People in small flats want their hard floors kept free of dust, crumbs and sand without doing it themselves. They need a robot vacuum cleaner that goes under beds and sofas, sweeps along walls, finds its own way back to a charging dock and doesn't fall down stairs. It crosses door strips and the edges of short rugs. It has to turn back out of any gap that it has driven into.

Owners empty it every day or two. They want to do that with one hand, without lifting the robot or turning it over. The dust container gets rinsed. Controls are limited to start and "go home". Hair, fine dust and knocks against furniture are daily conditions, and now and then someone steps on it.

The dock is a separate project. Dock and robot are fed by the same adapter.

| Target or limit | Value |
|---|---|
| Yearly volume | 100,000 |
| Width of body, without parts that bend | 330 mm at most |
| Height | 80 mm at most |
| Mass, empty | 2 kg at most |
| Passage in which it can turn round | 360 mm |
| Floor swept in one pass, no strip missed | at least 290 mm wide |
| Driving speed | at least 0.25 m/s |
| Suction | 700 Pa |
| Running time, everything on | 1 h |
| Charging time | 8 h at most |
| Adapter | 19 V, 0.6 A, plug 5.5 x 2.1 mm |
| Dust held | at least 350 ml, 0.1 kg |
| Pull on whatever the container is lifted by | 30 N |
| Door strip crossed | 5 mm |
| Push on furniture before it backs off | 5 N at most |
| Stairs | stops at the edge, at full speed |

## Design

**What the floor and the owner ask for**

I plan for 1.7 kg empty and 1.8 kg with dust. Three cases size the drive: a rug that drags with about 15% of the weight (2.6 N), a 5 mm strip, and a jammed wheel. Two more size the shell: running into a table leg, and a foot on the deck.

**Fitting bin, fan and battery into a 300 mm disc**

1. **Round body, two driven wheels, one caster.** A square body catches its corners when it turns in a gap. The round one is 300 mm across and 72.5 mm high. The axles lie 12 mm behind the centre, so it turns within 2 x (150 + 12) = 324 mm.

2. **The bin lifts out of the top.** A rear drawer needs a second hand to hold the robot, and its seals wipe as it slides. A bin that drops in presses flat foam seals with its own seating force. Two magnets pull with 8 N and the bin weighs 1.6 N, against 6.5 N from the seals. The bay's sloping ledge guides it home.

3. **The fan stands under the bin.** Behind the bin it would need a bent duct and an upright seal. Here the filter sits straight over the fan's eye, and one ring seals the joint. The price is a raised floor in the bin.

4. **The battery stands ahead of the bay.** Four 18650 cells measure 136 x 22.5 x 38.4 mm. I estimate the centre of mass 25 mm ahead of the axles. The caster roller touches 113 mm ahead, so it carries 16.7 x 25 / 113 = 3.7 N.

**Getting dirt to the mouth**

5. **Two side brushes and a plain mouth, no roller.** A roller would do better on carpet, but it winds up hair and needs height that the bin's front floor takes. The brushes stand 200 mm apart with a 65 mm reach. They sweep from 35 to 165 mm on each side, and the 76 mm mouth covers the middle 38 mm each way.
   - Each 6,100 rpm motor drives through 40.8:1, giving 150 rpm and 0.02 N m, or 0.3 N at the tips. The controller stops a jammed brush.
   - A felt washer keeps hair out of the shaft's plain bore.

6. **A 52 mm impeller at 15,000 rpm.** Its rim runs at 41 m/s, so 1.2 x 41² = 2,000 Pa is the most that it could give, and 700 Pa asks for 35% of it. I estimate 4.7 l/s. Through 710 mm² of open mouth that is 6.6 m/s. The air takes 700 Pa x 4.7 l/s = 3.3 W. At one-third efficiency the shaft needs 10 W, and the motor gives 0.008 N m x 1,571 rad/s = 12.6 W. Rubber mounts carry the fan.

**Wheels that stay on the ground**

7. **Each wheel hangs on a swing arm with 20 mm of drop.** Fixed wheels would lose grip when the belly rides on a strip. The arm is the gear case, and it turns on the sleeve round its motor, so the motor's leads only twist by 23 degrees. A spring and the module's own weight press the wheel down with about 40% of its load. The robot therefore normally rides on firm upper stops.
   - Four spur stages give 68.8:1. 6,000 rpm becomes 87 rpm, or 0.29 m/s on 64 mm tyres.
   - The rug needs 1.3 N x 32 mm = 0.042 N m per wheel; the drive gives 0.05. The strip needs 7 N x 17 mm = 0.12 N m; the peak is 0.2.
   - At that peak the last gear pair carries 0.2 / 0.012 = 17 N. The motor's stall torque is five times the 4.4 mN m that the driver allows, so the current limit protects the teeth.
   - Acetal and nylon gears alternate. Three turn on steel pins; the last sits on the 4 mm steel axle, which runs in two sintered bushes.
   - The caster fork's cheeks are skids, 3 mm off the floor and rising forwards at about 23 degrees. They should lift its small roller onto a strip, but 5 mm up they reach 5.7 mm ahead of its axle and its own rim 7.4 mm, so the roller strikes first.

8. **A hood covers each wheel well, but its front stays open above the gear case.** It caps the pivot, stops the arm both ways and holds the spring. A pad under the deck passes a foot's load through the hood to the wheel.

**Touching furniture, seeing stairs**

9. **The bumper slides 4 mm.** Infrared sensors behind its window slow the robot to 0.1 m/s before contact, which leaves 0.5 x 1.8 x 0.1² = 9 mJ. Two sprung arms push back with 1.8 N at first and 2.2 N at the end, and take up about 8 mJ of it. Their flags clear two light barriers after 1.9 mm. Microswitches behind the bumper would add their own force. Ribs take a harder blow on the shell's ledge.

10. **Five sensors look down**, one ahead of the caster, one ahead of each tyre and one behind each tyre. Without the rear pair the robot could back over a stair on its way out of a gap.

**One hour from 36 Wh**

11. The fan takes 18 W and the whole robot 24 W: 14.4 V x 2.5 Ah / 24 W = 1.5 h. The charger holds 0.5 A, so 2.5 Ah takes 5 h plus the final taper. It runs on the adapter alone, even with the rocker off.

12. One main board under the buttons carries drivers, charger and most sensors. Two of its infrared receivers look ahead with a baffle between them and home on the dock. The rear leads run round the bay through clips, those at the swing arms have slack, and all end in keyed plugs. The brush motors have another plug family, so no charging lead fits them.

**How the pieces are made at 100,000 a year**

- Chassis, shell, bumper, hoods, cases and lid: moulded ABS, with 2.5 mm skins on chassis and shell and mostly 1.5 to 2 mm elsewhere. Deep walls are drafted, and openings are shaped so that the mould halves shut on each other. Only the chassis needs a large slide, for its rear openings.
- Bumper window, button panel and handle: moulded PC.
- Tub, latches and mesh holder: moulded PP, which stands rinsing and flexing.
- Gears, bumper arms and caster: moulded acetal or nylon.
- Tyres: pressed natural rubber, stretched 0.6 mm onto keyed hubs.
- Axles and caster stem: cold-headed steel, nickel plated. Charging contacts: stamped brass.
- Springs: coiled from spring steel wire. Boards: FR4.
- Seals, flap, felts, mesh and exhaust pad: die cut. Scraper: cut from an extruded TPE profile.
- Bought: motors and their brass pinions, battery, filter, magnets, switches, bushes, pins, tufts and screws.

**Order of assembly**

1. Build wheel modules, brush drives, fan, caster, bumper and bin aside.
2. Fit caster, contacts, floor sensors, rocker, socket and fan to the chassis.
3. Fit brush drives, wheel modules, hoods and suspension springs.
4. Slide on the bumper; add its guide screws, arms and springs.
5. Screw down the main board, plug in the leads, stand the buttons on their switches and stick on the inlet seal.
6. Close the shell with four screws from below and two from above.
7. From below, fit battery, door, mouth plate and brushes. Lower in the bin.

For service, the battery, mouth plate and each brush come off from below without opening the shell. The filter lifts out of the bin after two latches; it is of paper, so it comes out before rinsing.

**Check against the brief**

| Target | Verdict |
|---|---|
| Volume | moulded, stamped and bought pieces suit it; not shown until cavities and cycle times are worked out |
| Width, height | met: 300 of 330 and 72.5 of 80 mm |
| Mass | met on an estimate of 1.7 of 2 kg; weigh the first build |
| Turning passage | met: 324 mm, and at most 360 mm with the longer nose that the bumper needs; bristles bend. A gap between 300 mm and that width lets it in but not freely round; there it backs out, with the rear floor sensors watching for stairs |
| Swept width | 330 mm by geometry; to be tested, since bristles that bend back can use up the 3 mm overlap on each side of the mouth |
| Speed | met: 0.29 m/s at the motor's rated speed, for 0.25 |
| Suction | to be tested |
| Running time | met by calculation: 1.5 h for 1 h |
| Charging | 5 h plus taper; to be tested against 8 h |
| Adapter | met: 5.5 x 2.1 mm socket; charging takes 16.8 V x 0.5 A = 8.4 W of 11.4 W |
| Dust | estimated 405 to 440 ml, by where one counts the rim; measure by filling |
| 30 N pull | to be tested: pulled at one point, the handle reaches 38 MPa. ABS yields at 40 or so, which leaves next to nothing in hand, so the handle is of PC, which yields at about 60 MPa: 60 / 38 = 1.6. Lid weld and catch are not calculated, and must be before release |
| 5 mm strip | torque suffices, but the tyre needs a friction of 0.64, and the caster nearly as much: the strip's push, 8 mm up at its axle, eases its load to 3.1 N, so from standstill it takes 3.1 N x 7.4 / 3 = 7.6 N, or 7.6 / 13.6 = 0.56. The skids must reach out ahead of the roller; then to be tested |
| Push on furniture | to be tested at 0.1 m/s: the springs give 2.2 N at most, but about 1 mJ is left for friction, braking and the ribs; missed at full speed, when the ribs strike. The bumper needs more travel, and the wheel motors must brake as soon as it yields: 76 mJ / 5 N = 15 mm at a steady 5 N, more with springs that start softer, stops the body but not the motors' rotors, which push on through the gears. Travel and braking have to be worked out together; the nose may grow by (360 - 324) / 2 = 18 mm at most, or it no longer turns in its passage |
| Stairs | to be tested: the front sensor sees the edge 32 mm, or 0.11 s, before the caster; backing, the rear pair sees it 66 mm, or 0.23 s, before the tyres. The braking distance, rotors included, has to be worked out against both. The wheel encoders can't stand in for that pair, since a tyre that slips on a strip counts way that was never driven |
| One-handed emptying | lifting out takes 8 + 1.6 - 6.5 = 3.1 N, and the robot stays down. The catch lies over 70 mm below the raised grip: if a trial shows that the same hand can't reach it, its release must move up to the handle |
| Way to the dock | to be tested with the dock itself |
| Controls | two buttons; the buyer must say whether the rear power rocker may be a third |

Weak spots, of which I accept only the carpet and the blow to furniture:
- Without a roller, carpet is cleaned lightly, and coarse grit lifts only just. Sand has to go: if a test leaves any, the mouth must be narrower from front to back or the fan stronger.
- Furniture that the infrared sensors miss is hit at full speed, with 76 mJ. I accept the blow, but not a push of over 5 N.
- Some dust can pass the hood through the gap above the gear case, which needs a soft lip.
- The caster runs in plain bores that hair can reach, and its clip sits inside the shell. It must be made to come out from below.
- What a foot's full weight does to hood, arm and axle is not calculated; it needs a test. The need to bear a step counts as missed, since a deck that gives way can bring someone down or crush a cell: an adult's weight has to be worked out for deck, wheels and battery well, and stiffening may cost mass.

The model that follows is still without the bumper's longer travel, any stiffening for a foot, skids that reach ahead of the roller, the hoods' soft lips and a caster that comes out from below. All hold up its release, the bumper because 5 N is a limit.

design.py (build123d, millimetres) builds the pieces and their assembly, and ends with product, the parts list, where each made piece names the folder of its shop programs. Its other words: bodies: what moves as one, the first standing still; joins: how the copies of a body hold; joints: a tree, each at 0 in the pose drawn; stops: copies that meet at the end of a range; couples: gears, screws, belts and cables; followers: pushed along until they touch; rolls: how it runs on the floor; springs: their two ends; cables: drawn only; order: each copy with the way it comes from, and how far; show: about six seconds of the product at work; along: threaded on before the wire is fixed; bends: pressed aside as the other moves; limbs: a latch, tab or flap that bends as part of its piece; yearly: how many are made in a year; spec: the ratings, loads, sizes and flows of such a product; drives: what moves each axis; tools: tool points with their payload. Part 1 of 4:

FILE: design.py
"""Round robot vacuum cleaner with a top-lift dust bin. Its nose points to -y, so its own left is +x."""

import math
from functools import cache

from build123d import *


# Mouldings and screws
SKIN, WALL, THIN = 2.5, 2, 1.5  # SKIN: chassis and top shell
DRAFT, RIB = 1, 0.6  # RIB: draft of ribs, bosses and bores
SHUT_OFF = 4  # draft where a mould's cavity shuts on its core
SKIN_R, WALL_R, THIN_R, ROOT_R = SKIN / 2, WALL / 2, THIN / 2, 0.6  # inside corners are rounded with half their wall; ROOT_R: at ribs and bosses
BOSS, PILOT, CLEAR = 6.4, 2.3, 3.2  # for 2.9 screws for plastics
SMALL_BOSS, SMALL_PILOT, SMALL_CLEAR = 4.6, 1.75, 2.5  # for 2.2 screws for plastics
PIN, PIN_SEAT, PIN_RUN = 2, 1.97, 2.1  # steel pins with one end knurled; pressed and running bores
SIDES = (1, -1)

# Body. Sections are (radius, height); a pair of points is an arc through the first to the second.
RADIUS, SKIRT, BAND, SEAM, DECK, CREST = 150, 21, 28, 50, 70, 72.5
BELLY = 10
FLOOR = BELLY + SKIN
FLANK = [(130, BELLY), (147, SKIRT), (149, BAND), (RADIUS, SEAM)]
FLANK_INSIDE = [(129.3, FLOOR), (144.8, 22.5), (146.5, 28.3), (RADIUS - SKIN, SEAM)]
CROWN = [(RADIUS, SEAM), ((149.1, 60), (147.3, 69.5)), ((145.9, 71.8), (143.3, CREST))]
CROWN_INSIDE = [(RADIUS - SKIN, SEAM), ((146.6, 60), (144.9, 68.8)), ((144.4, 69.7), (143.5, CREST - SKIN))]
RIM_END, RIM_FOOT = -12, 135.5
FRONT_DECK, SIDE_DECK, LEDGE, LEDGE_TOP = 127, 133, 134.5, 62
TRIM, TRIM_SPLIT, JOINT = 1.6, 43, 0.6
TRIM_PINS = {"centre": [(-30, -72), (30, -72)], "side": [(58, -74), (95, -72)]}
PANEL_Y, PANEL_W, PANEL_L, BUTTON_PITCH, BUTTON_D = -92, 18, 35, 18, 9
BUTTONS = [(0, PANEL_Y + s * BUTTON_PITCH / 2) for s in SIDES]
DECK_SCREW, DECK_SCREW_SEAT = (64, 100), 66.5
SHELL_SCREWS, SHELL_JOINT = [(56, -96), (88, 25)], 52
LAP_R, LAP_H, LOCATE, CUP_H = 148.6, 2, 0.15, 1.5  # the shell laps over a tongue of the chassis, and its front bosses stand in cups; LOCATE: their play
BUTTON_PLAY, BUTTON_FLOAT = 0.2, 0.75  # a side: the panel guides a button, which floats on its switch

# Bumper
BUMPER_END, BUMPER_INNER, WINDOW_END, BUMPER_TRAVEL = -18.5, 137.5, -28.5, 4
BUMPER_SCREW_R, BUMPER_SCREW_ANGLES, BUMPER_JOINT = 141.3, (28, 13), 57
BUMPER_WELL, BUMPER_FOOT, BUMPER_RIB_ANGLES = 7.8, 145, (0, 7, -7, 20, -20)  # screw wells, the skirt's inner edge, stop ribs
WING_X, WING_Y, WING_Z, WING_T, WING_POST = 116, (-90, -53.5), 49, 2.4, 64  # shelves behind the window; the shell's posts over them, in degrees from the nose
GUIDE, SPIGOT, TAB_W, SLIDE_PLAY = (31, -122), 6, 13, 0.25
FEELER_PIVOT, FEELER_Z, FEELER_H = (17, -130), 37, 4
FEELER_PEG, FEELER_ANCHOR, FLAG = (18, -107), (36, -107), (18, -95)
PEG, FEELER_SPRING_Z, FEELER_PEG_OVER = 3, 44, 8  # OVER: the arm's peg stands this far above the spring's hook, so that a drop can't throw it off

# Bin, at its seat in the bay
LIFT = 62
BIN_FRONT, BIN_REAR, BIN_WAIST = -56, 86, 18
BIN_HALF_WIDTHS, BIN_CORNER = (63, 72, 66), 10  # front, waist, rear
LID_EDGE, LID_TOP, LID_BORDER = 65, 69, 5.2
LID_UNDER, TUB_RIM, GROOVE_R, PANEL_GATE = 61, 67.4, 0.4, -14  # GROOVE_R: the corners of the lid's groove for the tub's rim
SEAL_T = 3  # all seals are of soft closed-cell EPDM sponge, 12 kPa when squeezed by a third
COLLAR, COLLAR_INSET, TUB_INSET, TUB_LOW = 57.5, 1.6, 5, 17.5
TUB_CHAMFER = 1.6  # leads the bin past its rests
TUB_STEPS = [(-26.4, 34), (-11.5, 25)]  # y, height
BENCH, BENCH_PLAY, OUTLET_D = 37, 2, 31  # the tub's floor over the fan; the outlet's edge presses the outer 2 mm of the fan's ring
BAY_PLAY, BAY_UNDER, LUG_ROOM = 0.8, 1.5, 4.5
FUNNEL_TOP, FUNNEL_LOW = 60.5, 51.5  # the bay's ledge slopes, and leads the tub in
BAY_FRONT = BIN_FRONT - BAY_PLAY - LUG_ROOM
HINGE_Y, HINGE_Z, HINGE_R, LUG_X, LUG_W, LUG_FOOT, KNUCKLE_W = -58.3, 65.5, 2.2, 27.5, 8, 62, 5
LUG_NOTCH, COLLAR_RELIEF, COLLAR_BEVEL, COLLAR_WEDGE = 2.2, 0.5, 1.7, 1.2  # the collar's front gives way to the open lid, and a wedge inside keeps its wall
CATCH_W, CATCH_KNEE, CATCH_LIFT, HOOK_W, HOOK_Z, HOOK_Y = 24, 47, 5.5, 9, 51, BIN_REAR - 3
CATCH_TIP, CATCH_FLARE = 41.5, 4  # a finger lip, with 8 mm of room behind it
HANDLE_Y, HANDLE_Z, HANDLE_SPAN, HANDLE_REACH = 14, 66.5, 100, 57
HANDLE_W, HANDLE_T, HANDLE_CORNER, HANDLE_UP = 6.5, 4.4, 12, 96
HANDLE_PEG, SADDLE_W, SADDLE_Y = 3.4, 12, HANDLE_SPAN / 2 + HANDLE_W / 2 + 2
SCOOP_DEPTH, SCOOP_HALF, LID_SCREW, LID_SCREW_SEAT, LID_MARK = 5.6, 24, (0, 38), DECK - 2.6, (0, -20)
SCOOP_R, NAIL_ROOM, NAIL_L = 20, 3, 30  # the grip is bevelled underneath, over the scoop
MAGNET_T, MAGNET_FLOOR = 3, 1
MAGNET, MAGNET_Z, MAGNET_D, BIN_SENSOR = (15, -45.2), 64.2, 8, (13, -67.9)  # it stands on edge and points at the sensor on the main board
HOLD, HOLD_D, HOLD_GAP = (0, -1.2), 12, 0.4  # two magnets draw the bin down with 8 N and its weight adds 1.6; the two seals push back with 6.5
INLET_Y, INLET_W, INLET_L, CHIMNEY, FLAP_PEGS = -37.5, 56, 9, 46, [(-18, -45), (18, -45)]  # 4.7 litres a second rise through it at 9.5 m/s
INLET_SEAL_W, INLET_SEAL_T, INLET_SQUEEZE = 3, 4, 1.1
FLAP_ROOT, FLAP_T = -42.5, 0.5  # it opens toward the dust room, at about 70 Pa
FILTER_W, FILTER_L, FILTER_H, FILTER_TOP, PLEATS, MESH = 66, 40, 10, 53, 25, 0.5
FILTER_RIM, FILTER_ROOM = 48, 2  # box and mesh holder meet here, and each squeezes half of the filter's foam strip
FILTER_BOX = FILTER_ROOM + 1.6
LATCH_X, LATCH_W, LATCH_T, LATCH_FOOT, LATCH_HOOK, LATCH_TOP = FILTER_W / 2 + FILTER_BOX + 2.4, 12, 1.3, 4.2, 0.8, 55  # two latches hold the mesh holder down; X: their inner face

# Fan
FAN_Y, PLATFORM, PLATFORM_R, PLATFORM_ARM = 47, 36, 35, (46, 14)
RING_D, RING_BORE, RING_H, PLATFORM_BLEND = 35, 21, 5, 2
FAN_BASE, FAN_TOP, SHROUD_R, DUCT_HALF, DUCT_END = 14.2, 32, 31.4, 17, 126
FAN_EAR, FAN_EAR_Z, FAN_SCREW_CIRCLE, FAN_LEAD_Y = 37.5, 24, 20, 108
GROMMET_HOLE, GROMMET_BORE, GROMMET_OD, GROMMET_F = 8, 5, 12, 1.8  # the fan's rubber mounts; F: a flange's thickness
IMPELLER_D, IMPELLER_Z, BLADES, FAN_MOTOR_H = 52, 25, 9, 8.8

# Gear trains: (pinion, wheel, module) from the motor on; pinions are shifted out, wheels in
WHEEL_STAGES = [(12, 36, 0.5), (12, 34, 0.5), (12, 34, 0.5), (14, 40, 0.6)]
BRUSH_STAGES = [(10, 36, 0.5), (12, 34, 0.5), (12, 48, 0.5)]
SHIFT, BACKLASH, END_PLAY, PLATE = 0.3, 0.16, 0.15, 1.8  # backlash in modules
GEAR_LEVELS = [(2.3, 2.5, 5.7), (5.2, 2.5, 6), (8.1, 2.8, 7.4)]  # from the motor's face, wheel's width, length
CAN, MOTOR_BOSS, MOTOR_SCREWS = 24.4, 6, [(0, 8.5), (0, -8.5)]  # 370 and 310 size motors
WHEEL_MOTOR_L, BRUSH_MOTOR_L, TAG = 30.8, 18.4, 8.5


def centres(stages):
    """Where the shafts of a train lie along its line, from the motor's."""
    return [sum(m * (a + b) / 2 for a, b, m in stages[:k]) for k in range(len(stages) + 1)]


# Wheel modules
TRACK, AXLE_Y, TYRE_D, TYRE_W, HUB_D, TREADS = 220, 12, 64, 15, 55, 32
TYRE_STRETCH, WHEEL_MID = 0.6, -TYRE_W / 2 - 1  # stretched on, the tyre grows by 0.3 all round, which its well has room for
TYRE_KEYS, KEY_H, KEY_W, KEY_L = 4, 1.2, 4, 5  # on each side of the rim's middle
WHEEL_SHAFTS = centres(WHEEL_STAGES)
ARM, PIVOT_Z, DROP = WHEEL_SHAFTS[-1], 27, 20
ARM_RISE = math.degrees(math.asin((TYRE_D / 2 - PIVOT_Z) / ARM))
ARM_SWING = ARM_RISE + math.degrees(math.asin((PIVOT_Z + DROP - TYRE_D / 2) / ARM))
PIVOT_Y, GEAR_FACE = AXLE_Y - ARM * math.cos(math.radians(ARM_RISE)), TRACK / 2 + TYRE_W / 2 + 1
SLEEVE_D, SLEEVE_L, CASE_R = 28.6, 30, 15.4
CASE_SCREWS = [(17.75, 10.6), (17.75, -10.6), (69, 0)]
CASE_PLAN = [(0, 0, 14.4), (ARM, 0, CASE_R), (*CASE_SCREWS[2], 4.6), (ARM, 0, CASE_R)]
CASE_STEP, CASE_DEPTH, FINAL_Z, FINAL_W = 8.15, 16, 11.5, 3.8
AXLE_D, AXLE_HEAD, AXLE_KNURL, BUSH = 3.95, (6, 2), 3.5, (4, 8, 4)
AXLE_RIM, AXLE_TOP, AXLE_NECK, AXLE_TIP = 8, FINAL_Z + FINAL_W, -BUSH[2] - END_PLAY, -11
HORN, HORN_LEAN, HORN_TIP = 27.5, 11, 3.5
SPRING_X, SPRING_POST_Y, SPRING_D, SPRING_PEG, ENCODER_GAP = 125, 26, 6, 4.4, 1.5
HORN_PEG_TOP, SPRING_POST_OVER, SPRING_PILOT = 10, 8, 7.5  # a washer-head screw in the horn's peg and one in the hood's post keep the spring's hooks on
WELLS = [(101, 119, -23, 45.5), (118.2, 137, -28.5, 36), (118.2, 128.5, -54, -26)]  # tyre, gear pod, case nose
POD_CORNER = (6, 4.5)  # cut off the pod's well, so that the bumper's end has 4 mm of room
HOOD_SCREWS, HOOD_SHELF, DROP_SWITCH_X = [(85, -58.5), (93.5, -17), (110, 53), (129, 43)], 51, 109
HOOD_EAR, HOOD_RIM, HOOD_SPIGOT, HOOD_R = 3, 8, (5, 1.2), TYRE_D / 2 + 1.3  # its ears' floor and rim, the spigots that place it, the room over the tyre

# Side brushes
BRUSH, BRUSH_R, TUFTS, TUFT_TIP, BRUSH_ANGLES = (100, -71), 65, 6, 8, (-9, 27)
BRUSH_SHAFTS, BRUSH_LINE, BRUSH_FACE, BRUSH_DEPTH = centres(BRUSH_STAGES), 51, 33.1, 11.6
BRUSH_SCREWS = [(17.25, 11.5), (17.25, -11.5), (-15.5, 0)]
BRUSH_PLAN = [(0, 0, 13.6), (BRUSH_SHAFTS[-1], 0, 14.6)]
BRUSH_HUB_R, BRUSH_HUB_Z, BRUSH_HUB_H, BRUSH_SHAFT, SQUARE = 11, 11, 4.3, 7, 5
DISH_R, DISH_TOP, FERRULE = 20, 16.3, (5.5, 3, 2.8)

# Underside and electrics
CASTER_Y, CASTER_WELL, CASTER_ROOF, CASTER_SOCKET = -107, 34, 24, 34
ROLLER_D, ROLLER_W, TRAIL, STEM_D, FORK_BOSS, SKID_Z = 16, 11, 5.5, 4, 19, 3
MOUTH_Y, MOUTH_W, MOUTH_L, MOUTH_SCREW, SCRAPER_Y, SCRAPER_W = INLET_Y, 76, 10, (46, -37), -28.5, 84
SCRAPER_SECTION = [(0.45, 0.6), (0.7, BELLY - 1), (2, BELLY - 1), (2, BELLY + 0.15)]  # one half; the mouth plate squeezes its flange
PACK, PACK_Y, PACK_ROOF = (136, 22.5, 38.4), -72.5, 50.6
PACK_PINS = [(-37 - 5.08 * k, -76) for k in (-1, 0, 1)]  # plus, thermistor, minus
DOOR_L, DOOR_W, DOOR_T, DOOR_SCREWS = PACK[0] + 7, PACK[1] + 5.5, 1.8, [(60, -53), (16.5, -91.2)]
CONTACT_X, CONTACT_Y, CONTACT_W, CONTACT_T, CONTACT_SCREW, CONTACT_SEAT = (24, 38), -95.5, 9, 0.5, 44, 19
SENSOR_PLACES = [(133.6, 0), (136.6, 62), (136.6, -62), (136.6, 125), (136.6, -125)]  # radius, angle from the nose: ahead of the caster, ahead of each tyre's outer edge, and behind each tyre
SENSOR_L, SENSOR_W, SENSOR_TUBE, SENSOR_SEAT, SENSOR_TOP = 13, 8.6, 5.1, 19.8, 24.8
NICHE_X, NICHE_Y, NICHE_Z, NICHE_TOP, NICHE_WALL = 48, 135, 34, 45, 1.8
GRILLE_SLOTS, GRILLE_PITCH = 11, 4.8
BOARD_Z, BOARD_T, SMALL_BOARD_T = 54, 1.6, 1
BOARD_EDGE = [(110, -65), (110, -79), (97, -93), (78, -93), (69, -88), (55, -103), (53, -119), (40, -124), (24, -121)]
BOARD_SCREWS, BOARD_RESTS = [(76.5, -69), (45, -105.5)], [(0, -75), (14, -84), (-14, -84)]
RECEIVERS = [(s * x, y, s * angle) for x, y, angle in ((4, -117.5, 0), (106, -75, 72)) for s in SIDES]  # x, y, angle from the nose: a divided pair homes on the dock
WALL_SENSORS = [(r, s * angle) for r, angle in ((126, 20.5), (127, 47)) for s in SIDES]  # radius, angle from the nose
WALL_SENSOR_LEGS, WALL_SENSOR_Z = (3.8, 2.54), 44.3  # from lamp to eye, and from leg to leg
BAFFLE, BAFFLE_LOW, TACT_H = (5, 1.4), 39.5, 9.5  # the fin between the front receivers: its head's width, its thickness
SOCKETS = {"charger": (-86, -68.5), "dock": (-22, -111), "left wheel": (58, -70), "right wheel": (-58, -70), "left brush": (64, -81), "right brush": (-64, -81),
           "centre sensor": (11, -114), "left sensor": (87, -82), "right sensor": (-96, -68.5), "left rear sensor": (78, -80), "right rear sensor": (-78, -80)}  # entered from above
SOCKET_PITCH = {name: 1.25 if "brush" in name else 1.5 for name in SOCKETS}  # JST ZH; the brush motors have Molex PicoBlade, so that no charging lead fits them
EDGE_SOCKETS = {"rocker": (86, -74.2), "fan": (96.5, -71.3)}  # JST XH and PH, entered from behind
SENSOR_BOARD, SENSOR_OPTICS, SENSOR_PADS = (10.6, 7), [(-3.2, 0), (3.2, 0)], [(0, 2.1), (0, 0), (0, -2.1)]
SENSOR_PLATE, SENSOR_CATCH, SENSOR_LEG = SENSOR_TOP - 1.4, 18.4, (3, 1)
ENCODER_D, ENCODER_PADS = 23, [(-7.8, 1.5 * k) for k in range(-2, 3)]  # a JST ZH socket
CLIPS, LOOM_Z = [(77, 0), (77, 55)], 64.9


# Places
def polar(r, angle, centre=(0, 0)):
    return centre[0] + r * math.cos(math.radians(angle)), centre[1] + r * math.sin(math.radians(angle))


def lean(height, draft=DRAFT):
    return height * math.tan(math.radians(draft))


def both(*points):
    """Each point and its mirror image on the robot's right."""
    return [(s * x, y) for s in SIDES for x, y in points]


def arm_frame(side):
    """On the wheel motor's face: x runs to the axle, z outboard."""
    return Location(Plane((side * GEAR_FACE, PIVOT_Y, PIVOT_Z), (0, *polar(1, ARM_RISE)), (side, 0, 0)))


def brush_frame(side):
    """On the brush motor's face: x runs to the brush, z down."""
    (x, y), (u, v) = polar(-BRUSH_SHAFTS[-1], BRUSH_LINE, BRUSH), polar(1, BRUSH_LINE)
    return Location(Plane((side * x, y, BRUSH_FACE), (side * u, v, 0), (0, 0, -1)))


def niche_frame(side):
    """On the leaning panel of a rear niche, z outward."""
    return Pos(side * NICHE_X, NICHE_Y + lean(NICHE_Z - BELLY + 1), NICHE_Z) * Rot(-90 - DRAFT, 0, 0)


def spot(frame, x=0, y=0, z=0):
    return tuple((frame * Pos(x, y, z)).position)


BUMPER_SCREWS = both(*[polar(BUMPER_SCREW_R, a - 90) for a in BUMPER_SCREW_ANGLES])
SENSOR_FRAMES = [Rot(0, 0, angle) * Pos(0, -r, 0) for r, angle in SENSOR_PLACES]
WALL_FRAMES = [Rot(0, 0, angle) * Pos(0, -r, BOARD_Z) for r, angle in WALL_SENSORS]
BRUSH_BOSSES = [spot(brush_frame(s), x, y)[:2] for s in SIDES for x, y in BRUSH_SCREWS]
HORN_UP = polar(HORN, 90 + HORN_LEAN, (PIVOT_Y, PIVOT_Z))  # y, z of the horn's peg with the wheel up
HORN_DOWN = polar(HORN, 90 + HORN_LEAN - ARM_SWING, (PIVOT_Y, PIVOT_Z))
SPRING_POST_TOP = HORN_UP[1] + SPRING_POST_OVER
DROP_SWITCH_Y = HORN_DOWN[0] + PEG / 2 + 6.1  # pressed midway between switching point and stop
SHELF, INLET_SEAT = TUB_STEPS[0][1] - BAY_UNDER, TUB_STEPS[0][1] - INLET_SEAL_T + INLET_SQUEEZE
SUB_DECK, HOOD_TOP = DECK - TRIM, TYRE_D / 2 + HOOD_R + THIN
PACK_TOP, BUTTON_FLANGE = BELLY + DOOR_T + PACK[2], SUB_DECK - 1.8
HOLD_LOW, HOLD_HIGH = TUB_LOW - HOLD_GAP - MAGNET_FLOOR, TUB_LOW + MAGNET_FLOOR  # the two magnets' faces
LID_REST = (BIN_FRONT + TUB_INSET + lean(COLLAR - TUB_STEPS[0][1]) - HINGE_Y, HINGE_Z - TUB_STEPS[0][1])  # the tub's lower front edge, behind and below the hinge pins
LID_OPEN = round(270 + math.degrees(math.atan2(*LID_REST) - math.asin((DECK - HINGE_Z) / math.hypot(*LID_REST))), 1)  # the lid folds right back, until its top lies on that edge


# Sketches
def box(x0, x1, y0, y1, r=0):
    with BuildSketch() as sketch:
        with Locations(((x0 + x1) / 2, (y0 + y1) / 2)):
            RectangleRounded(x1 - x0, y1 - y0, r) if r else Rectangle(x1 - x0, y1 - y0)
    return sketch.face()


def oblong(w, l, r=0, x=0, y=0):
    return box(x - w / 2, x + w / 2, y - l / 2, y + l / 2, r)


def circle(d):
    return Face(Wire.make_circle(d / 2))


def hull(circles, grow=0):
    """The outline round circles (x, y, r) that are listed anticlockwise."""
    circles = [(x, y, r + grow) for x, y, r in circles]
    pairs = list(zip(circles, circles[1:] + circles[:1]))
    normals = [math.degrees(math.atan2(b[1] - a[1], b[0] - a[0]) - math.acos((a[2] - b[2]) / math.dist(a[:2], b[:2]))) for a, b in pairs]
    with BuildSketch() as sketch:
        with BuildLine():
            for (a, b), out, onward in zip(pairs, normals, normals[1:] + normals[:1]):
                Line(polar(a[2], out, a), polar(b[2], out, b))
                ThreePointArc(polar(b[2], out, b), polar(b[2], out + (onward - out) % 360 / 2, b), polar(b[2], onward, b))
        make_face()
    return sketch.face()


def profile(*points, plane=Plane.XZ):
    """A face through corners; a pair of points is an arc through the first to the second."""
    ends = [p[1] if isinstance(p[0], tuple) else p for p in points]
    edges = [Edge.make_three_point_arc(a, *p) if isinstance(p[0], tuple) else Edge.make_line(a, p) for a, p in zip(ends, [*points[1:], points[0]])]
    return plane * Face(Wire(edges))


def hexagon(across):
    with BuildSketch() as sketch:
        RegularPolygon(across / 2, 6, major_radius=False)
    return sketch.face()


def diamond(across):
    return Rot(0, 0, 45) * oblong(across, across)


def bin_plan(grow=0, ahead=0):
    """The lid's outline, with bulged sides."""
    front, waist, rear = (w + grow for w in BIN_HALF_WIDTHS)
    y0, y1 = BIN_FRONT - grow - ahead, BIN_REAR + grow
    with BuildSketch() as sketch:
        with BuildLine():
            Line((-front, y0), (front, y0))
            ThreePointArc((front, y0), (waist, BIN_WAIST), (rear, y1))
            Line((rear, y1), (-rear, y1))
            ThreePointArc((-rear, y1), (-waist, BIN_WAIST), (-front, y0))
        make_face()
        fillet(sketch.vertices(), BIN_CORNER + grow)
    return sketch.face()


def panel_plan(grow=0):
    return hull([(0, PANEL_Y + s * (PANEL_L - PANEL_W) / 2, PANEL_W / 2) for s in SIDES], grow)


def well_plan(k, grow=0):
    """A wheel's well: for the tyre, the gear pod or the case's nose."""
    x0, x1, y0, y1 = WELLS[k]
    corner = [(x1 - 1 - POD_CORNER[0], y0 + 1), (x1 - 1, y0 + 1 + POD_CORNER[1])] if k == 1 else [(x1 - 1, y0 + 1)]
    return hull([(*at, 1) for at in ((x0 + 1, y0 + 1), *corner, (x1 - 1, y1 - 1), (x0 + 1, y1 - 1))], grow)


def sensor_plans(grow):
    """A floor sensor's two tubes, and its two legs across them."""
    return hull([(*at, SENSOR_TUBE / 2) for at in SENSOR_OPTICS], grow), oblong(SENSOR_LEG[0] + 0.6 + 2 * grow, SENSOR_W + 2 * grow, 0.3 + grow)


def handle_plan(grow=0, start=0):
    """The handle's U as it lies folded, its legs beginning at x = start."""
    with BuildSketch() as sketch:
        RectangleRounded(2 * (HANDLE_REACH + grow), HANDLE_SPAN + HANDLE_W + 2 * grow, HANDLE_CORNER + grow)
        RectangleRounded(2 * (HANDLE_REACH - HANDLE_W - grow), HANDLE_SPAN - HANDLE_W - 2 * grow, HANDLE_CORNER - HANDLE_W - grow, mode=Mode.SUBTRACT)
        split(bisect_by=Plane.YZ.offset(start))
    return sketch.face()


def teeth(count, module, pinion):
    """An involute outline of 20 degrees. A pinion has a tooth on +x, a wheel a gap."""
    shift, angle = SHIFT if pinion else -SHIFT, math.radians(20)
    pitch = module * count / 2
    base, tip, root = pitch * math.cos(angle), pitch + module * (1 + shift), pitch - module * (1.25 - shift)
    start = max(base, root)

    def half(r):
        roll = math.acos(min(base / r, 1))
        thick = math.pi / 2 + 2 * shift * math.tan(angle) - BACKLASH / 2
        return math.degrees(thick / count + math.tan(angle) - angle - math.tan(roll) + roll)

    radii, points = (start, (start + tip) / 2, tip), []
    for k in range(count):
        at = (k + (0 if pinion else 0.5)) * 360 / count
        up, down = ([polar(r, at + s * half(r)) for r in radii] for s in (-1, 1))
        feet = [[polar(root, at + s * half(start))] if root < start else [] for s in (-1, 1)]
        points += [*feet[0], up[0], (up[1], up[2]), down[2], (down[1], down[0]), *feet[1]]
    return profile(*points, plane=Plane.XY)


# Features of the part that is being built
def level_edges(shape, z):
    """The edges that lie level at this height."""
    return shape.edges().filter_by(lambda edge: all(abs((edge @ t).Z - z) < 0.01 for t in (0, 0.5, 1)))


def rising_edges(shape, z0, z1):
    """The edges that run from one height up to the other."""
    return shape.edges().filter_by(lambda edge: math.dist(sorted((edge @ t).Z for t in (0, 1)), (z0, z1)) < 0.01)


def rooted(solid, z, radius=ROOT_R, way=1):
    """The solid with a fillet round its foot, on a thin patch of the floor that it stands on at z; way -1: it hangs from there."""
    bounds, margin, depth = solid.bounding_box(), 1.5 * radius, 0.5
    corner = (bounds.min.X - margin, bounds.min.Y - margin, z - depth if way > 0 else z)
    patch = Solid.make_box(bounds.size.X + 2 * margin, bounds.size.Y + 2 * margin, depth, Plane(corner))
    whole = solid + patch
    return whole.fillet(radius, [edge for wire in whole.faces().filter_by(Plane.XY).filter_by_position(Axis.Z, z - 0.01, z + 0.01)[0].inner_wires() for edge in wire.edges()])


def pad(plan, z0, z1, draft=DRAFT, mode=Mode.ADD, pair=False, edge=0, root=()):
    """Extrudes a plan from z0 to z1, narrowing by the draft as it goes. pair: on the right as well;
    edge: the radius round its end; root: the height and radius of the fillet round its foot."""
    height = abs(z1 - z0)
    solid = Solid.extrude_taper(plan, (0, 0, height), draft) if draft else Solid.extrude(plan, (0, 0, height))
    if edge:
        solid = solid.fillet(edge, level_edges(solid, height))
    solid = Pos(0, 0, z0) * (solid if z1 > z0 else solid.mirror(Plane.XY))
    if root:
        solid = rooted(solid, *root, z1 - z0)
    add([solid, solid.mirror(Plane.YZ)] if pair else solid, mode=mode)


def pocket(plan, z0, z1, draft=DRAFT, pair=False, edge=0):
    pad(plan, z0, z1, draft, Mode.SUBTRACT, pair, edge)


def post(d, z0, z1, draft=DRAFT, mode=Mode.ADD):
    """A round of diameter d at z0 that narrows toward z1."""
    height = abs(z1 - z0)
    radii = [d / 2, d / 2 - lean(height, draft)][:: 1 if z1 > z0 else -1]
    with Locations((0, 0, (z0 + z1) / 2)):
        Cone(*radii, height, mode=mode) if draft else Cylinder(d / 2, height, mode=mode)


def lead_in(d, z0, z1, lead=0.3, mode=Mode.ADD):
    """The cone that chamfers a hole's mouth at z0."""
    post(d + 2 * lead, z0, z0 + math.copysign(lead + 0.2, z1 - z0), 45, mode)


def bore(d, z0, z1, draft=0, lead=0):
    """A hole from its mouth at z0 to z1, with a lead-in chamfer."""
    post(d, z0, z1, draft, Mode.SUBTRACT)
    if lead:
        lead_in(d, z0, z1, lead, Mode.SUBTRACT)


def pilot(d, z0, z1):
    """For a screw that cuts its own thread."""
    bore(d, z0, z1, RIB, lead=0.3)


def knurl(z0, z1):
    """On a 2 mm pin. Its crests rise to 2.2 and bite into the seat; here they end at the pin's size"""
    with PolarLocations(PIN / 2, 12):
        pocket(diamond(0.16), z0, z1, 0)


def keep_y(y, way, z0=0, z1=80, draft=DRAFT):
    """Keeps what lies behind (way 1) or ahead (way -1) of y, with a drafted end face."""
    pad(box(-200, 200, *sorted((y, y + way * 200))), z0, z1, draft, Mode.INTERSECT)


def rod(d, start, end, mode=Mode.ADD):
    way = Vector(end) - Vector(start)
    add(Solid.make_cylinder(d / 2, way.length, Plane(start, z_dir=way)), mode=mode)


# Bodies that several pieces share
def dish_body(inset=0):
    """The chassis as a solid dish, up to the seam."""
    with BuildPart() as dish:
        revolve(profile((0, BELLY + inset), *[(r - inset, z + inset * (z < BAND)) for r, z in FLANK], (0, SEAM)), Axis.Z)
    return dish.part


def deck_body(inset=0):
    """The top shell as a solid; with an inset, the room under it."""
    crown, skin = (CROWN_INSIDE, SKIN) if inset else (CROWN, 0)
    with BuildPart() as deck:
        revolve(profile((0, SEAM), *crown, (RIM_FOOT, DECK - skin), (0, DECK - skin)), Axis.Z)
        keep_y(RIM_END + inset, 1, SKIRT)
        with BuildPart():
            pad(circle(2 * (SIDE_DECK - inset)), LEDGE_TOP - WALL, DECK - skin, edge=ROOT_R if inset else 0)
            keep_y(BAY_FRONT + JOINT + inset, 1, LEDGE_TOP - WALL)
        with BuildPart() as front:
            pad(circle(2 * (FRONT_DECK - inset)), LEDGE_TOP - WALL, SUB_DECK - inset, edge=ROOT_R if inset else 0)
            if inset:
                post(2 * LEDGE + 0.6, SEAM, LEDGE_TOP - WALL, 3.5)
            else:
                post(2 * LEDGE, LEDGE_TOP - WALL, LEDGE_TOP, 0)
                fillet(level_edges(front, LEDGE_TOP).sort_by(SortBy.LENGTH)[0], ROOT_R)
    return deck.part


def funnel(grow, drop, top):
    """The bay's mouth, down to the foot of its sloping ledge."""
    sections = [(top, 0, LUG_ROOM), (FUNNEL_TOP - drop, -lean(top - FUNNEL_TOP + drop), LUG_ROOM), (FUNNEL_LOW - drop, -TUB_INSET - 0.6, 0)]
    with BuildPart() as body:
        loft([Pos(0, 0, z) * bin_plan(BAY_PLAY + grow + more, ahead) for z, more, ahead in sections], ruled=True)
        fillet(level_edges(body, FUNNEL_TOP - drop), SKIN_R + grow)
    return body.part


def basin(grow, under, top=COLLAR, edge=0):
    """The tub's stepped body, grown sideways and lowered."""
    with BuildPart() as body:
        pad(bin_plan(grow - TUB_INSET), top, TUB_LOW - under)
        if edge:
            chamfer(body.edges().group_by(Axis.Z)[0], edge)
        for y, z in TUB_STEPS:
            pocket(box(-100, 100, -100, y - grow), 0, z - under)
    return body.part


def platform(inset, tail):
    """The raised housing over the fan and its duct."""
    (reach, half), low = PLATFORM_ARM, TUB_LOW - BAY_UNDER - SKIN / 2 - inset
    with BuildPart() as body:
        with Locations((0, FAN_Y)):
            post(2 * (PLATFORM_R - inset), low, PLATFORM - inset)
            pad(oblong(2 * (reach - inset), 2 * (half - inset), 5 - inset), low, PLATFORM - inset)
        pad(box(inset - DUCT_HALF - 4, DUCT_HALF + 4 - inset, FAN_Y, tail), low, PLATFORM - inset)
        fillet(body.edges().group_by(Axis.Z)[-1].filter_by(lambda e: e.center().Y < tail - 1), THIN_R if inset else PLATFORM_BLEND)
    return body.part


def bay(wall):
    """The bay's basin with its corners rounded: the room round the platform or, with a wall, the outside."""
    upper, lower, floor = (z - BAY_UNDER - wall for z in (TUB_STEPS[0][1], TUB_STEPS[1][1], TUB_LOW))
    with BuildPart() as body:
        add(basin(BAY_PLAY + wall, BAY_UNDER + wall))
        if not wall:
            add(platform(0, BIN_REAR), mode=Mode.SUBTRACT)
        fillet([level_edges(body, z).sort_by(Axis.Y)[-1] for z in (upper, lower)], SKIN_R)  # the steps' noses and feet
        fillet([level_edges(body, z).sort_by(Axis.Y)[0] for z in (lower, floor)], SKIN_R + wall + 0.3)
        fillet(level_edges(body, floor).filter_by(lambda e: e.center().Y > 0), SKIN_R + wall)
    return body.part


def sleeve_seat(grow, x0, x1):
    """The saddle in which a swing arm's sleeve turns, from x0 to x1 on the left."""
    radii = [SLEEVE_D / 2 + 0.15 + grow - lean(GEAR_FACE - x, DRAFT / 2) for x in (x0, x1)]
    return Solid.make_cone(*radii, x1 - x0, Plane((x0, PIVOT_Y, PIVOT_Z), (0, 1, 0), (1, 0, 0)))


def duct(wall):
    """From the suction mouth up through the bay's shelf, with no joint on the way; the inlet seal lies on its rim."""
    with BuildPart() as body:
        loft([Pos(0, 0, BELLY) * oblong(MOUTH_W + 2 * wall, MOUTH_L + 2 * wall, 3 + wall, y=MOUTH_Y), Pos(0, 0, INLET_SEAT) * oblong(INLET_W + 2 * wall, INLET_L + 2 * wall, 3 + wall, y=INLET_Y)])
    return body.part


def door_plan(grow=0):
    """The battery door with two ears on each long side."""
    with BuildSketch() as sketch:
        add(oblong(DOOR_L + 2 * grow, DOOR_W + 2 * grow, 3.5 + grow, y=PACK_Y))
        for x, y in both(*DOOR_SCREWS):
            add(hull([(x, y, 4.6), (x, PACK_Y, 4.6)], grow))
    return sketch.face()


def niche_plan():
    return box(NICHE_X - 10, NICHE_X + 12, NICHE_Y, 160)


def contact_window():
    return box(CONTACT_X[0] - 1, CONTACT_X[1] + 1, CONTACT_Y - CONTACT_W / 2 - 0.3, CONTACT_Y + CONTACT_W / 2 + 0.3)


def rear_openings():
    """Cut-outs for the 15 x 10.5 rocker and the 5.5 x 2.1 socket (M8), and the exhaust grille."""
    with BuildPart() as cuts:
        pad(box(NICHE_X - 6.85, NICHE_X + 6.85, NICHE_Y - 2, RADIUS + 5), NICHE_Z - 4.3, NICHE_Z + 4.3, 0)
        rod(8.2, (-NICHE_X, NICHE_Y - 2, NICHE_Z), (-NICHE_X, RADIUS + 5, NICHE_Z))
        with GridLocations(GRILLE_PITCH, 0, GRILLE_SLOTS, 1):
            pad(box(-1.4, 1.4, RADIUS - 7, RADIUS + 5), BAND + 1, BAND + 13, 0)
    return cuts.part


# Body
TOWERS = [(*FEELER_PIVOT, FEELER_Z + FEELER_H + 0.3, FEELER_H + 0.3), (*DECK_SCREW, DECK_SCREW_SEAT - THIN, 12), *[(*at, BOARD_Z, 12) for at in BOARD_SCREWS]]  # x, y, top, neck
HOOD_PLACED = [HOOD_SCREWS[0], HOOD_SCREWS[2]]  # these two bosses end in spigots
SHORT_BOSSES = [(both(*HOOD_PLACED), PIVOT_Z, (PIVOT_Z + HOOD_SPIGOT[1], FLOOR + 1)), (both(HOOD_SCREWS[1]), PIVOT_Z, (PIVOT_Z, FLOOR + 1)),
                (both(HOOD_SCREWS[3]), PIVOT_Z, (PIVOT_Z, FLOOR + 4.5)), (both(MOUTH_SCREW, *DOOR_SCREWS), 21, (BELLY, 21))]  # places, top, the pilot's mouth and end
BRUSH_SEAT, GUIDE_TOP, SLIDE_TOP = BRUSH_FACE - BRUSH_DEPTH - THIN, SKIRT + WALL + 0.3, SKIRT - 0.3
FAN_SPIGOT_TOP = FAN_EAR_Z + THIN + GROMMET_F


def make_chassis():
    foot, wall_root, rib_root = BELLY + 1, (FLOOR, WALL_R), (FLOOR, ROOT_R)
    with BuildPart() as chassis:
        with BuildPart():  # wheel wells with the arms' saddles, brush dishes, sensor collars, niches and ribs
            for k in range(len(WELLS)):
                pad(well_plan(k, 1.8), foot, PIVOT_Z, RIB, root=wall_root)
            pad(oblong(2, SLEEVE_D + 4, 0, GEAR_FACE - SLEEVE_L + 3, PIVOT_Y), foot, PIVOT_Z, RIB, root=rib_root)
            pad(box(141, 152, RIM_END + 0.2, RIM_END + 2.6), SKIRT - 5, SEAM, RIB)
            pad(box(NICHE_X - 10 - NICHE_WALL, NICHE_X + 12 + NICHE_WALL, NICHE_Y - NICHE_WALL, 155), BELLY - 1, NICHE_TOP + NICHE_WALL)
            pad(box(28, 30, DUCT_END, 152), foot, FAN_TOP + 4, RIB)
            for angle in (28, 42):
                pad(Rot(0, 0, angle) * box(112, 150, -0.7, 0.7), foot, SKIRT - 3, RIB, root=rib_root)
            with Locations(BRUSH):
                post(2 * DISH_R + 3.6, foot, DISH_TOP + WALL, 40)
            mirror(about=Plane.YZ)
            with Locations(*SENSOR_FRAMES):
                for plan in sensor_plans(2):
                    pad(plan, foot, SENSOR_SEAT)
        with BuildPart():  # screw bosses, wells and towers
            for places, top, _ in SHORT_BOSSES:
                with Locations(*places):
                    pad(circle(BOSS), foot, top, root=rib_root)
            with Locations(*both(*HOOD_PLACED)):
                post(HOOD_SPIGOT[0], PIVOT_Z, PIVOT_Z + HOOD_SPIGOT[1], 2 * DRAFT)
            with Locations(*BRUSH_BOSSES):
                post(SMALL_BOSS + 0.6, foot, BRUSH_SEAT)
            for place, top in zip(SHELL_SCREWS, (SHELL_JOINT + CUP_H, SHELL_JOINT)):
                with Locations(*both(place)):
                    pad(circle(11.4), foot, top, root=wall_root)
            with Locations(*both((FAN_EAR, FAN_Y))):  # the fan's screws seat on spigots and leave its rubber mounts free
                post(GROMMET_BORE + 0.3, foot, FAN_SPIGOT_TOP, RIB)
                with PolarLocations(0, 2, 45, 180):
                    pad(oblong(GROMMET_OD, THIN), foot, FAN_EAR_Z - GROMMET_F, RIB)
            for x, y, top, neck in TOWERS:
                with Locations(*both((x, y))):
                    pad(circle(8.8), foot, top - neck, RIB, root=rib_root)
                    post(SPIGOT, top - neck, top, RIB)
        revolve(profile((FLANK[0][0] - 1, foot), *[(r - 1, z + (z < BAND)) for r, z in FLANK[1:]], (170, SEAM), (170, 0), (0, 0), (0, foot)), Axis.Z, mode=Mode.SUBTRACT)
        with BuildPart():  # the dish, cut down to a flat edge where the bumper slides
            add(dish_body())
            room = profile((0, FLOOR), *FLANK_INSIDE, (0, SEAM))
            revolve(room.fillet_2d(SKIN_R, room.vertices().sort_by(Axis.Z)[2:3]), Axis.Z, mode=Mode.SUBTRACT)
            with BuildPart(mode=Mode.SUBTRACT):
                revolve(profile((0, SLIDE_TOP), (BUMPER_FOOT + 0.4, SLIDE_TOP), (BUMPER_FOOT + 0.4, BELLY), (160, BELLY), (160, 60), (0, 60)), Axis.Z)
                keep_y(RIM_END + lean(60 - SKIRT), -1, 60, 0)
        with BuildPart():  # the tongue round the rear seam
            revolve(profile((RADIUS - SKIN, SEAM), (LAP_R, SEAM), (LAP_R - 0.05, SEAM + LAP_H - 0.4), (LAP_R - 0.4, SEAM + LAP_H), (RADIUS - SKIN + 0.05, SEAM + LAP_H)), Axis.Z)
            keep_y(RIM_END + 4, 1, SEAM)
        with BuildPart() as wells:  # battery well, suction duct and caster well
            pad(door_plan(1.8), foot, BELLY + 2 * DOOR_T, 0)
            pad(oblong(PACK[0] + 5.6, PACK[1] + 5.2, 3.6, y=PACK_Y), foot, PACK_ROOF + THIN, RIB, edge=THIN_R + THIN)
            fillet(level_edges(wells, BELLY + 2 * DOOR_T).sort_by_distance((0, PACK_Y, foot))[0], THIN_R)
            with Locations(*BOARD_RESTS):
                post(PEG, PACK_ROOF, BOARD_Z)
            add(rooted(duct(SKIN), FLOOR, SKIN_R))
            with Locations((0, CASTER_Y)):
                pad(circle(CASTER_WELL + 2 * THIN), foot, CASTER_ROOF + WALL, edge=THIN_R + THIN, root=(FLOOR, THIN_R))
                pad(circle(8), CASTER_ROOF + WALL, CASTER_SOCKET, root=(CASTER_ROOF + WALL, WALL_R))
        with BuildPart():  # bumper guides, spring anchors, contact seats and cable clips
            with Locations(GUIDE):
                post(SPIGOT + 0.2, foot, GUIDE_TOP, DRAFT / 2)
                pad(oblong(TAB_W - 1, THIN), foot, SKIRT - 0.1, RIB)
                pad(oblong(THIN, TAB_W - 1), foot, SKIRT - 0.1, RIB)
            with Locations(FEELER_ANCHOR):
                post(PEG + 0.7, foot, FEELER_SPRING_Z + 4, RIB)
            pad(hull([(*FEELER_ANCHOR, 1), (*BOARD_SCREWS[1], 1)]), foot, FEELER_Z + 3, RIB)
            with Locations((CONTACT_SCREW, CONTACT_Y)):
                post(SMALL_BOSS + 0.6, foot, CONTACT_SEAT)
            with Locations(*[(x + s * 2.6, y) for x, y in CLIPS for s in SIDES]):
                pad(oblong(THIN, 6), foot, 24, RIB, root=rib_root)
            mirror(about=Plane.YZ)
        with BuildPart(mode=Mode.SUBTRACT):  # openings at the sides
            for k in range(len(WELLS)):
                pad(well_plan(k), PIVOT_Z, BELLY - 1, RIB)
            add(sleeve_seat(0, GEAR_FACE - SLEEVE_L - 1, GEAR_FACE + 1))
            pad(contact_window(), BELLY - 1, FLOOR, 0)
            with Locations(BRUSH):
                pad(circle(2 * DISH_R), BELLY, DISH_TOP, 45, edge=SKIN_R)
                post(BRUSH_SHAFT + 3.8, DISH_TOP, BRUSH_SEAT, 0)
            pad(niche_plan(), BELLY - 1, NICHE_TOP)
            mirror(about=Plane.YZ)
        with BuildPart(mode=Mode.SUBTRACT):  # openings in the middle and in the rear wall
            pad(door_plan(0.2), BELLY, BELLY + DOOR_T, 0)
            pad(oblong(PACK[0] + 2.2, PACK[1] + 1.8, 2, y=PACK_Y), foot, PACK_ROOF, RIB, edge=THIN_R)
            pad(oblong(16, 5, 1, *PACK_PINS[1]), PACK_ROOF, PACK_ROOF + 2, 0)
            add(duct(0))
            with Locations((0, FAN_Y)):
                post(FAN_SCREW_CIRCLE + 7, FLOOR, FLOOR - 0.8, 0)  # under the fan motor's screws
            with Locations((0, CASTER_Y)):
                pad(circle(CASTER_WELL), BELLY, CASTER_ROOF, edge=THIN_R)
                post(STEM_D + 0.2, CASTER_ROOF, CASTER_SOCKET, 0)
            with Locations(*SENSOR_FRAMES):
                for above, below in zip(sensor_plans(0.1), sensor_plans(0.9)):
                    pad(above, SENSOR_CATCH, SKIRT, 0)
                    pad(below, BELLY - 1, SENSOR_CATCH)
            add(rear_openings())
        with BuildPart(mode=Mode.SUBTRACT):  # screw holes
            for places, mouth, end in [*[(places, *hole) for places, _, hole in SHORT_BOSSES], (both(GUIDE), GUIDE_TOP, FLOOR)]:
                with Locations(*places):
                    post(PILOT, mouth, end, RIB)
                    lead_in(PILOT, mouth, end)
            for places, top, bottom in [(BRUSH_BOSSES, BRUSH_SEAT, BELLY), (both((CONTACT_SCREW, CONTACT_Y)), CONTACT_SEAT, FLOOR),
                                        (both((FAN_EAR, FAN_Y)), FAN_SPIGOT_TOP, FAN_SPIGOT_TOP - 7.5)]:
                with Locations(*places):
                    post(SMALL_PILOT, top, bottom, RIB)
                    lead_in(SMALL_PILOT, top, bottom)
            with Locations(*both(*SHELL_SCREWS)):
                post(7.6, BELLY, SHELL_JOINT - WALL)
                post(CLEAR, SHELL_JOINT - WALL, SHELL_JOINT, 0)
            with Locations(*both(SHELL_SCREWS[0])):
                cup = BOSS - 2 * lean(SUB_DECK - WALL - SHELL_JOINT - CUP_H) + 2 * LOCATE
                post(cup, SHELL_JOINT + CUP_H, SHELL_JOINT)
                lead_in(cup, SHELL_JOINT + CUP_H, SHELL_JOINT, 0.5)
            for x, y, top, _ in TOWERS:
                with Locations(*both((x, y))):
                    post(5.4, BELLY, top - 13.5, RIB)
                    post(PILOT, top, top - 11.5, RIB)
                    lead_in(PILOT, top, BELLY)
    return chassis.part


def make_top_shell():
    with BuildPart() as shell:
        add(deck_body())
        add(deck_body(WALL), mode=Mode.SUBTRACT)
        with BuildPart(mode=Mode.SUBTRACT):  # the rebate for the chassis's tongue
            post(2 * (LAP_R + LOCATE), SEAM, SEAM + LAP_H + 0.3, 2 * DRAFT)
            keep_y(RIM_END + 3, 1, SEAM)
        # The bay, with a sloping ledge under the bin's collar and a stepped floor
        catch_rear = BIN_REAR + CATCH_FLARE + 1.3
        with BuildPart(mode=Mode.PRIVATE) as mouth:
            add([funnel(SKIN, 1, SUB_DECK - 0.2), bay(SKIN)])
            fillet(mouth.edges().filter_by(lambda edge: all(abs((edge @ t).Z - FUNNEL_LOW) < 1 for t in (0, 1))), ROOT_R)
            pad(box(-CATCH_W / 2 - 4, CATCH_W / 2 + 4, BIN_REAR - 8, catch_rear + SKIN), SUB_DECK - 0.2, CATCH_TIP - 1.5 - WALL)
        add(rooted(mouth.part, DECK - SKIN, SKIN_R, -1))
        with BuildPart():  # the front deck's underside lies lower
            add(rooted(mouth.part, SUB_DECK - WALL, SKIN_R, -1))
            keep_y(BAY_FRONT + JOINT + WALL, -1, LEDGE_TOP - WALL)
        add(funnel(0, 0, DECK), mode=Mode.SUBTRACT)
        pocket(box(-CATCH_W / 2 - 1.5, CATCH_W / 2 + 1.5, BIN_REAR - 10, catch_rear, 1), DECK, CATCH_TIP - 1.5, edge=ROOT_R)  # room for the lid's catch
        add(bay(0), mode=Mode.SUBTRACT)
        add(platform(WALL, BIN_REAR + 5), mode=Mode.SUBTRACT)
        with Locations((0, FAN_Y)):
            bore(RING_D + 0.6, PLATFORM - WALL, PLATFORM)
        pocket(oblong(INLET_W + 2 * INLET_SEAL_W + 3, INLET_L + 2 * INLET_SEAL_W + 1.3, 3 + SKIN, y=INLET_Y), TUB_STEPS[1][1] - BAY_UNDER - SKIN, SHELF, RIB)  # passes the suction duct
        with Locations(HOLD):
            post(HOLD_D + 4, TUB_LOW - BAY_UNDER, HOLD_LOW + MAGNET_FLOOR)
            bore(HOLD_D + 0.2, TUB_LOW - BAY_UNDER - SKIN, HOLD_LOW)
        pad(oblong(4, 3, 0, INLET_W / 2 + 12, INLET_Y), SHELF, TUB_STEPS[0][1], 0, pair=True)  # front rests
        pad(oblong(2.6, 3, 0, BIN_HALF_WIDTHS[1] - 1.3, BIN_WAIST), COLLAR - 2.6, COLLAR, 0, pair=True)  # the bin's side rests
        # Seats of the trim and the button panel
        pocket(panel_plan(-2.5), SUB_DECK - WALL, SUB_DECK, 0)
        with Locations(*TRIM_PINS["centre"], *both(*TRIM_PINS["side"])):
            bore(PEG + 0.2, SUB_DECK - WALL, SUB_DECK)
        # Two screws from above
        with Locations(*both(DECK_SCREW)):
            pad(circle(10.6), DECK - 1, DECK_SCREW_SEAT - THIN, root=(DECK - SKIN, ROOT_R))
            bore(7.4, DECK, DECK_SCREW_SEAT, 2 * DRAFT)
            bore(CLEAR, DECK_SCREW_SEAT, DECK_SCREW_SEAT - THIN)
        # Four from below, and ribs under the rear deck
        for place, ceiling in zip(SHELL_SCREWS, (SUB_DECK - WALL, DECK - SKIN)):
            with Locations(*both(place)):
                pad(circle(BOSS), ceiling, SHELL_JOINT, root=(ceiling, ROOT_R))
                pilot(PILOT, SHELL_JOINT, ceiling - 1)
        for angle in (36, 72):
            pad(Rot(0, 0, angle) * box(102, 132, -0.6, 0.6), DECK - SKIN, DECK - SKIN - 5, pair=True, root=(DECK - SKIN, ROOT_R))
        # Pads over the wheel hoods: a foot on the deck or a drop bears straight on the wheels
        pad(oblong(TYRE_W + 5, 6, 1, TRACK / 2, AXLE_Y), DECK - SKIN, HOOD_TOP + 0.1, 0, pair=True)
        # Posts over the window's shelves take the weight if the robot is lifted by its bumper
        ledge = LEDGE_TOP - WALL
        pad(Rot(0, 0, WING_POST - 90) * box(LEDGE - 6, LEDGE - 0.2, -1, 1), ledge, WING_Z + WING_T / 2 + 0.2, pair=True)
        # The baffle between the two front receivers
        pad(box(-BAFFLE[1] / 2 - 0.2, BAFFLE[1] / 2 + 0.2, 0.5 - LEDGE, WALL - FRONT_DECK - 0.4), ledge, BAFFLE_LOW, RIB)
        pad(oblong(BAFFLE[0], BAFFLE[1] + 0.4, y=1.2 - LEDGE), ledge, BAFFLE_LOW, RIB)
    return shell.part


def trim_panel(x0, x1, pins):
    with BuildPart() as panel:
        post(2 * FRONT_DECK - 0.3, SUB_DECK, DECK, 0)
        chamfer(panel.edges().group_by(Axis.Z)[-1], 0.5)
        pad(box(x0, x1, -RADIUS, BAY_FRONT), SUB_DECK, DECK, 0, Mode.INTERSECT)
        with Locations(*pins):
            post(PEG, SUB_DECK, SUB_DECK - WALL)
    return panel.part


def make_centre_trim():
    with BuildPart() as trim:
        add(trim_panel(JOINT / 2 - TRIM_SPLIT, TRIM_SPLIT - JOINT / 2, TRIM_PINS["centre"]))
        pocket(panel_plan(0.2), SUB_DECK, DECK, 0)
    return trim.part


@cache
def make_left_trim():
    return trim_panel(TRIM_SPLIT + JOINT / 2, RADIUS, TRIM_PINS["side"])


def other_hand(piece, about=Plane.YZ):
    with BuildPart() as mirrored:
        mirror(piece, about)
    return mirrored.part


def make_right_trim():
    return other_hand(make_left_trim())


def make_button_panel():
    with BuildPart() as panel:
        pad(panel_plan(), SUB_DECK, DECK, 0)
        chamfer(panel.edges().group_by(Axis.Z)[-1], 0.3)
        with Locations(*BUTTONS):
            bore(BUTTON_D + 2 * BUTTON_PLAY, SUB_DECK, DECK, lead=0.4)
        with Locations((0, PANEL_Y)):
            bore(2.4, SUB_DECK, DECK)
    return panel.part

def make_button():
    plunger = BOARD_Z + BOARD_T + TACT_H
    with BuildPart() as button:
        post(BUTTON_D, BUTTON_FLANGE + 1.2, DECK + 0.4)
        fillet(button.edges().group_by(Axis.Z)[-1], 0.6)
        post(BUTTON_D + 2, BUTTON_FLANGE, BUTTON_FLANGE + 1.2, 0)  # keeps it under the panel
        post(7.4, BUTTON_FLANGE, plunger - 2)
        bore(3.5 + 2 * BUTTON_FLOAT, plunger - 2, plunger, lead=0.3)  # stands loose on the 3.5 plunger of a 6 x 6 tactile switch
        bore(2.4, plunger, DECK - 1.2, DRAFT)
    return button.part


def make_light_pipe():
    with BuildPart() as pipe:
        post(2.3, SUB_DECK, DECK)
        post(3.6, SUB_DECK, BOARD_Z + BOARD_T + 3)
    return pipe.part


# Bumper
def make_bumper_top():
    with BuildPart() as top:
        revolve(profile((BUMPER_INNER, SEAM), *CROWN, (BUMPER_INNER, DECK + 0.3)), Axis.Z)
        revolve(profile((BUMPER_INNER - 1, SEAM), *CROWN_INSIDE, (BUMPER_INNER - 1, DECK - WALL)), Axis.Z, mode=Mode.SUBTRACT)
        keep_y(BUMPER_END, -1, SEAM)
        with Locations(*BUMPER_SCREWS):
            post(SMALL_BOSS + 0.4, DECK + 0.3, BUMPER_JOINT)
            pilot(SMALL_PILOT, BUMPER_JOINT, DECK - 2)
        with BuildPart():  # at the end of the travel these ribs meet the shell's ledge, and spare the guide tabs the blow
            for angle in BUMPER_RIB_ANGLES:
                pad(Rot(0, 0, angle - 90) * box(LEDGE + BUMPER_TRAVEL, RADIUS, -0.75, 0.75), DECK + 1, BUMPER_JOINT, RIB)
            revolve(profile((BUMPER_INNER, SEAM), (RADIUS - 1, SEAM), (146.2, DECK - 0.5), (143.4, DECK + 0.8), (BUMPER_INNER, DECK - 1)), Axis.Z, mode=Mode.INTERSECT)
    return top.part


def make_bumper_window():
    with BuildPart() as window:
        face = [(149, BAND + 0.2), (149.9, SEAM - 2.6), (149.3, SEAM - 2.5), (149.3, SEAM - 0.2)]
        upper_tongue = [(147.5, SEAM), (147.4, SEAM + 0.1), (147.25, SEAM + 1.9), (146, SEAM + 2), (146, SEAM - 2), (147.8, SEAM - 4)]
        lower_tongue = [(147.3, BAND + 3), (145.3, BAND + 1), (145.3, BAND - 1.5), (146.4, BAND - 1.4), (146.8, BAND - 0.05), (147, BAND)]
        revolve(profile(*face, *upper_tongue, *lower_tongue), Axis.Z)
        split(bisect_by=Plane.XZ.offset(-WINDOW_END))
        with BuildPart():  # the shelves
            start, end = WING_Y
            add(Solid.extrude_taper(Plane.XZ.offset(-start) * box(WING_X, RADIUS, WING_Z - WING_T / 2, WING_Z + WING_T / 2).rotate(Axis((0, WING_Z, 0), (1, 0, 0)), 180), (0, end - start, 0), RIB))
            post(2 * 146.8, BAND, SEAM + 1, 0, Mode.INTERSECT)
            mirror(about=Plane.YZ)
    return window.part


def make_bumper_skirt():
    (x, y), slot = GUIDE, SPIGOT / 2 + SLIDE_PLAY
    with BuildPart() as skirt:
        revolve(profile((BUMPER_FOOT, SKIRT), *FLANK[1:], (RADIUS - WALL, SEAM), (147, BAND + 0.3)), Axis.Z)
        keep_y(BUMPER_END, -1, SKIRT)
        pocket(box(-200, 200, -200, WINDOW_END + 0.1 + lean(60 - BAND, RIB)), 60, BAND, RIB)
        # Guide tabs, and screw wells that stand on wide feet and are buttressed to the wall up to the window
        with BuildPart():
            pad(hull([(x, y, TAB_W / 2), (x, -RADIUS, TAB_W / 2)]), SKIRT, SKIRT + WALL, 0, pair=True)
            for angle in BUMPER_SCREW_ANGLES:
                turn = Rot(0, 0, angle - 90)
                pad(turn * hull([(BUMPER_SCREW_R, 0, BUMPER_WELL / 2 - 0.3), (RADIUS, -20, 1), (RADIUS, 20, 1)]), SKIRT, SKIRT + WALL, 0, pair=True)
                pad(turn * box(BUMPER_SCREW_R, RADIUS, 0.4 - BUMPER_WELL / 2, BUMPER_WELL / 2 - 0.4), SKIRT, BAND - 1.8, RIB, pair=True)
            revolve(profile((0, SKIRT), (BUMPER_FOOT + 1, SKIRT), (148, BAND), (0, BAND)), Axis.Z, mode=Mode.INTERSECT)
        pocket(hull([(x, y - SLIDE_PLAY, slot), (x, y - BUMPER_TRAVEL + SLIDE_PLAY, slot)]), SKIRT, SKIRT + WALL, 0, pair=True)
        with Locations(*BUMPER_SCREWS):
            post(BUMPER_WELL, SKIRT, BUMPER_JOINT, RIB)
            bore(5.3, SKIRT, BUMPER_JOINT - THIN, RIB)
            bore(SMALL_CLEAR, BUMPER_JOINT - THIN, BUMPER_JOINT)
    return skirt.part


@cache
def make_left_bumper_arm():
    """Its tip bears on a screw well of the bumper, and its flag stands in a light barrier.."""
    top, tip = FEELER_Z + FEELER_H, 2
    well = BUMPER_WELL / 2 - lean(FEELER_Z - SKIRT, RIB)
    with BuildPart() as arm:
        pad(hull([(*FEELER_PIVOT, tip), (*polar(well + tip, 100, BUMPER_SCREWS[0]), tip)]), FEELER_Z, top)
        pad(hull([(*FEELER_PIVOT, tip), (*FLAG, tip)]), FEELER_Z, top)
        with Locations(FEELER_PIVOT):
            post(SPIGOT + 4, FEELER_Z, top)
            bore(SPIGOT + 0.3, FEELER_Z, top, RIB)
        with Locations(FEELER_PEG):
            post(PEG, top, FEELER_SPRING_Z + FEELER_PEG_OVER)
        pad(oblong(3.2, THIN, 0, FLAG[0] - 0.2, FLAG[1] - 0.2), top, BOARD_Z - 4)
    return arm.part


def make_right_bumper_arm():
    return other_hand(make_left_bumper_arm())


def coil(d, wire, length):
    with BuildPart() as spring:
        post(d, 0, length, 0)
        bore(d - 2 * wire, 0, length)
    return spring.part


BUMPER_SPRING = (4.2, 0.4, FEELER_ANCHOR[0] - FEELER_PEG[0] + PEG)  # outside, wire, fitted length inside the hooks, which bear on the pegs' far sides
WHEEL_SPRING = (SPRING_D, 0.6, SPRING_POST_Y - HORN_UP[0] + SPRING_PEG)


def make_bumper_spring():
    return coil(*BUMPER_SPRING)


def make_wheel_spring():
    return coil(*WHEEL_SPRING)


# Gears
def compound_gear(stage):
    (_, wheel, module), (pinion, _, next_module) = WHEEL_STAGES[stage : stage + 2]
    _, width, length = GEAR_LEVELS[stage]
    with BuildPart() as gear:
        pad(teeth(wheel, module, False), 0, width, 0)
        pad(teeth(pinion, next_module, True), width, length, 0)
        revolve(profile((2.8, 0), (module * wheel / 2 - 2, 0), (module * wheel / 2 - 2.2, width - 1.6), (3, width - 1.6)), Axis.Z, mode=Mode.SUBTRACT)
        bore(PIN_RUN, 0, length, lead=0.3)
    return gear.part


def make_first_gear():
    return compound_gear(0)


def make_second_gear():
    return compound_gear(1)


def make_third_gear():
    return compound_gear(2)
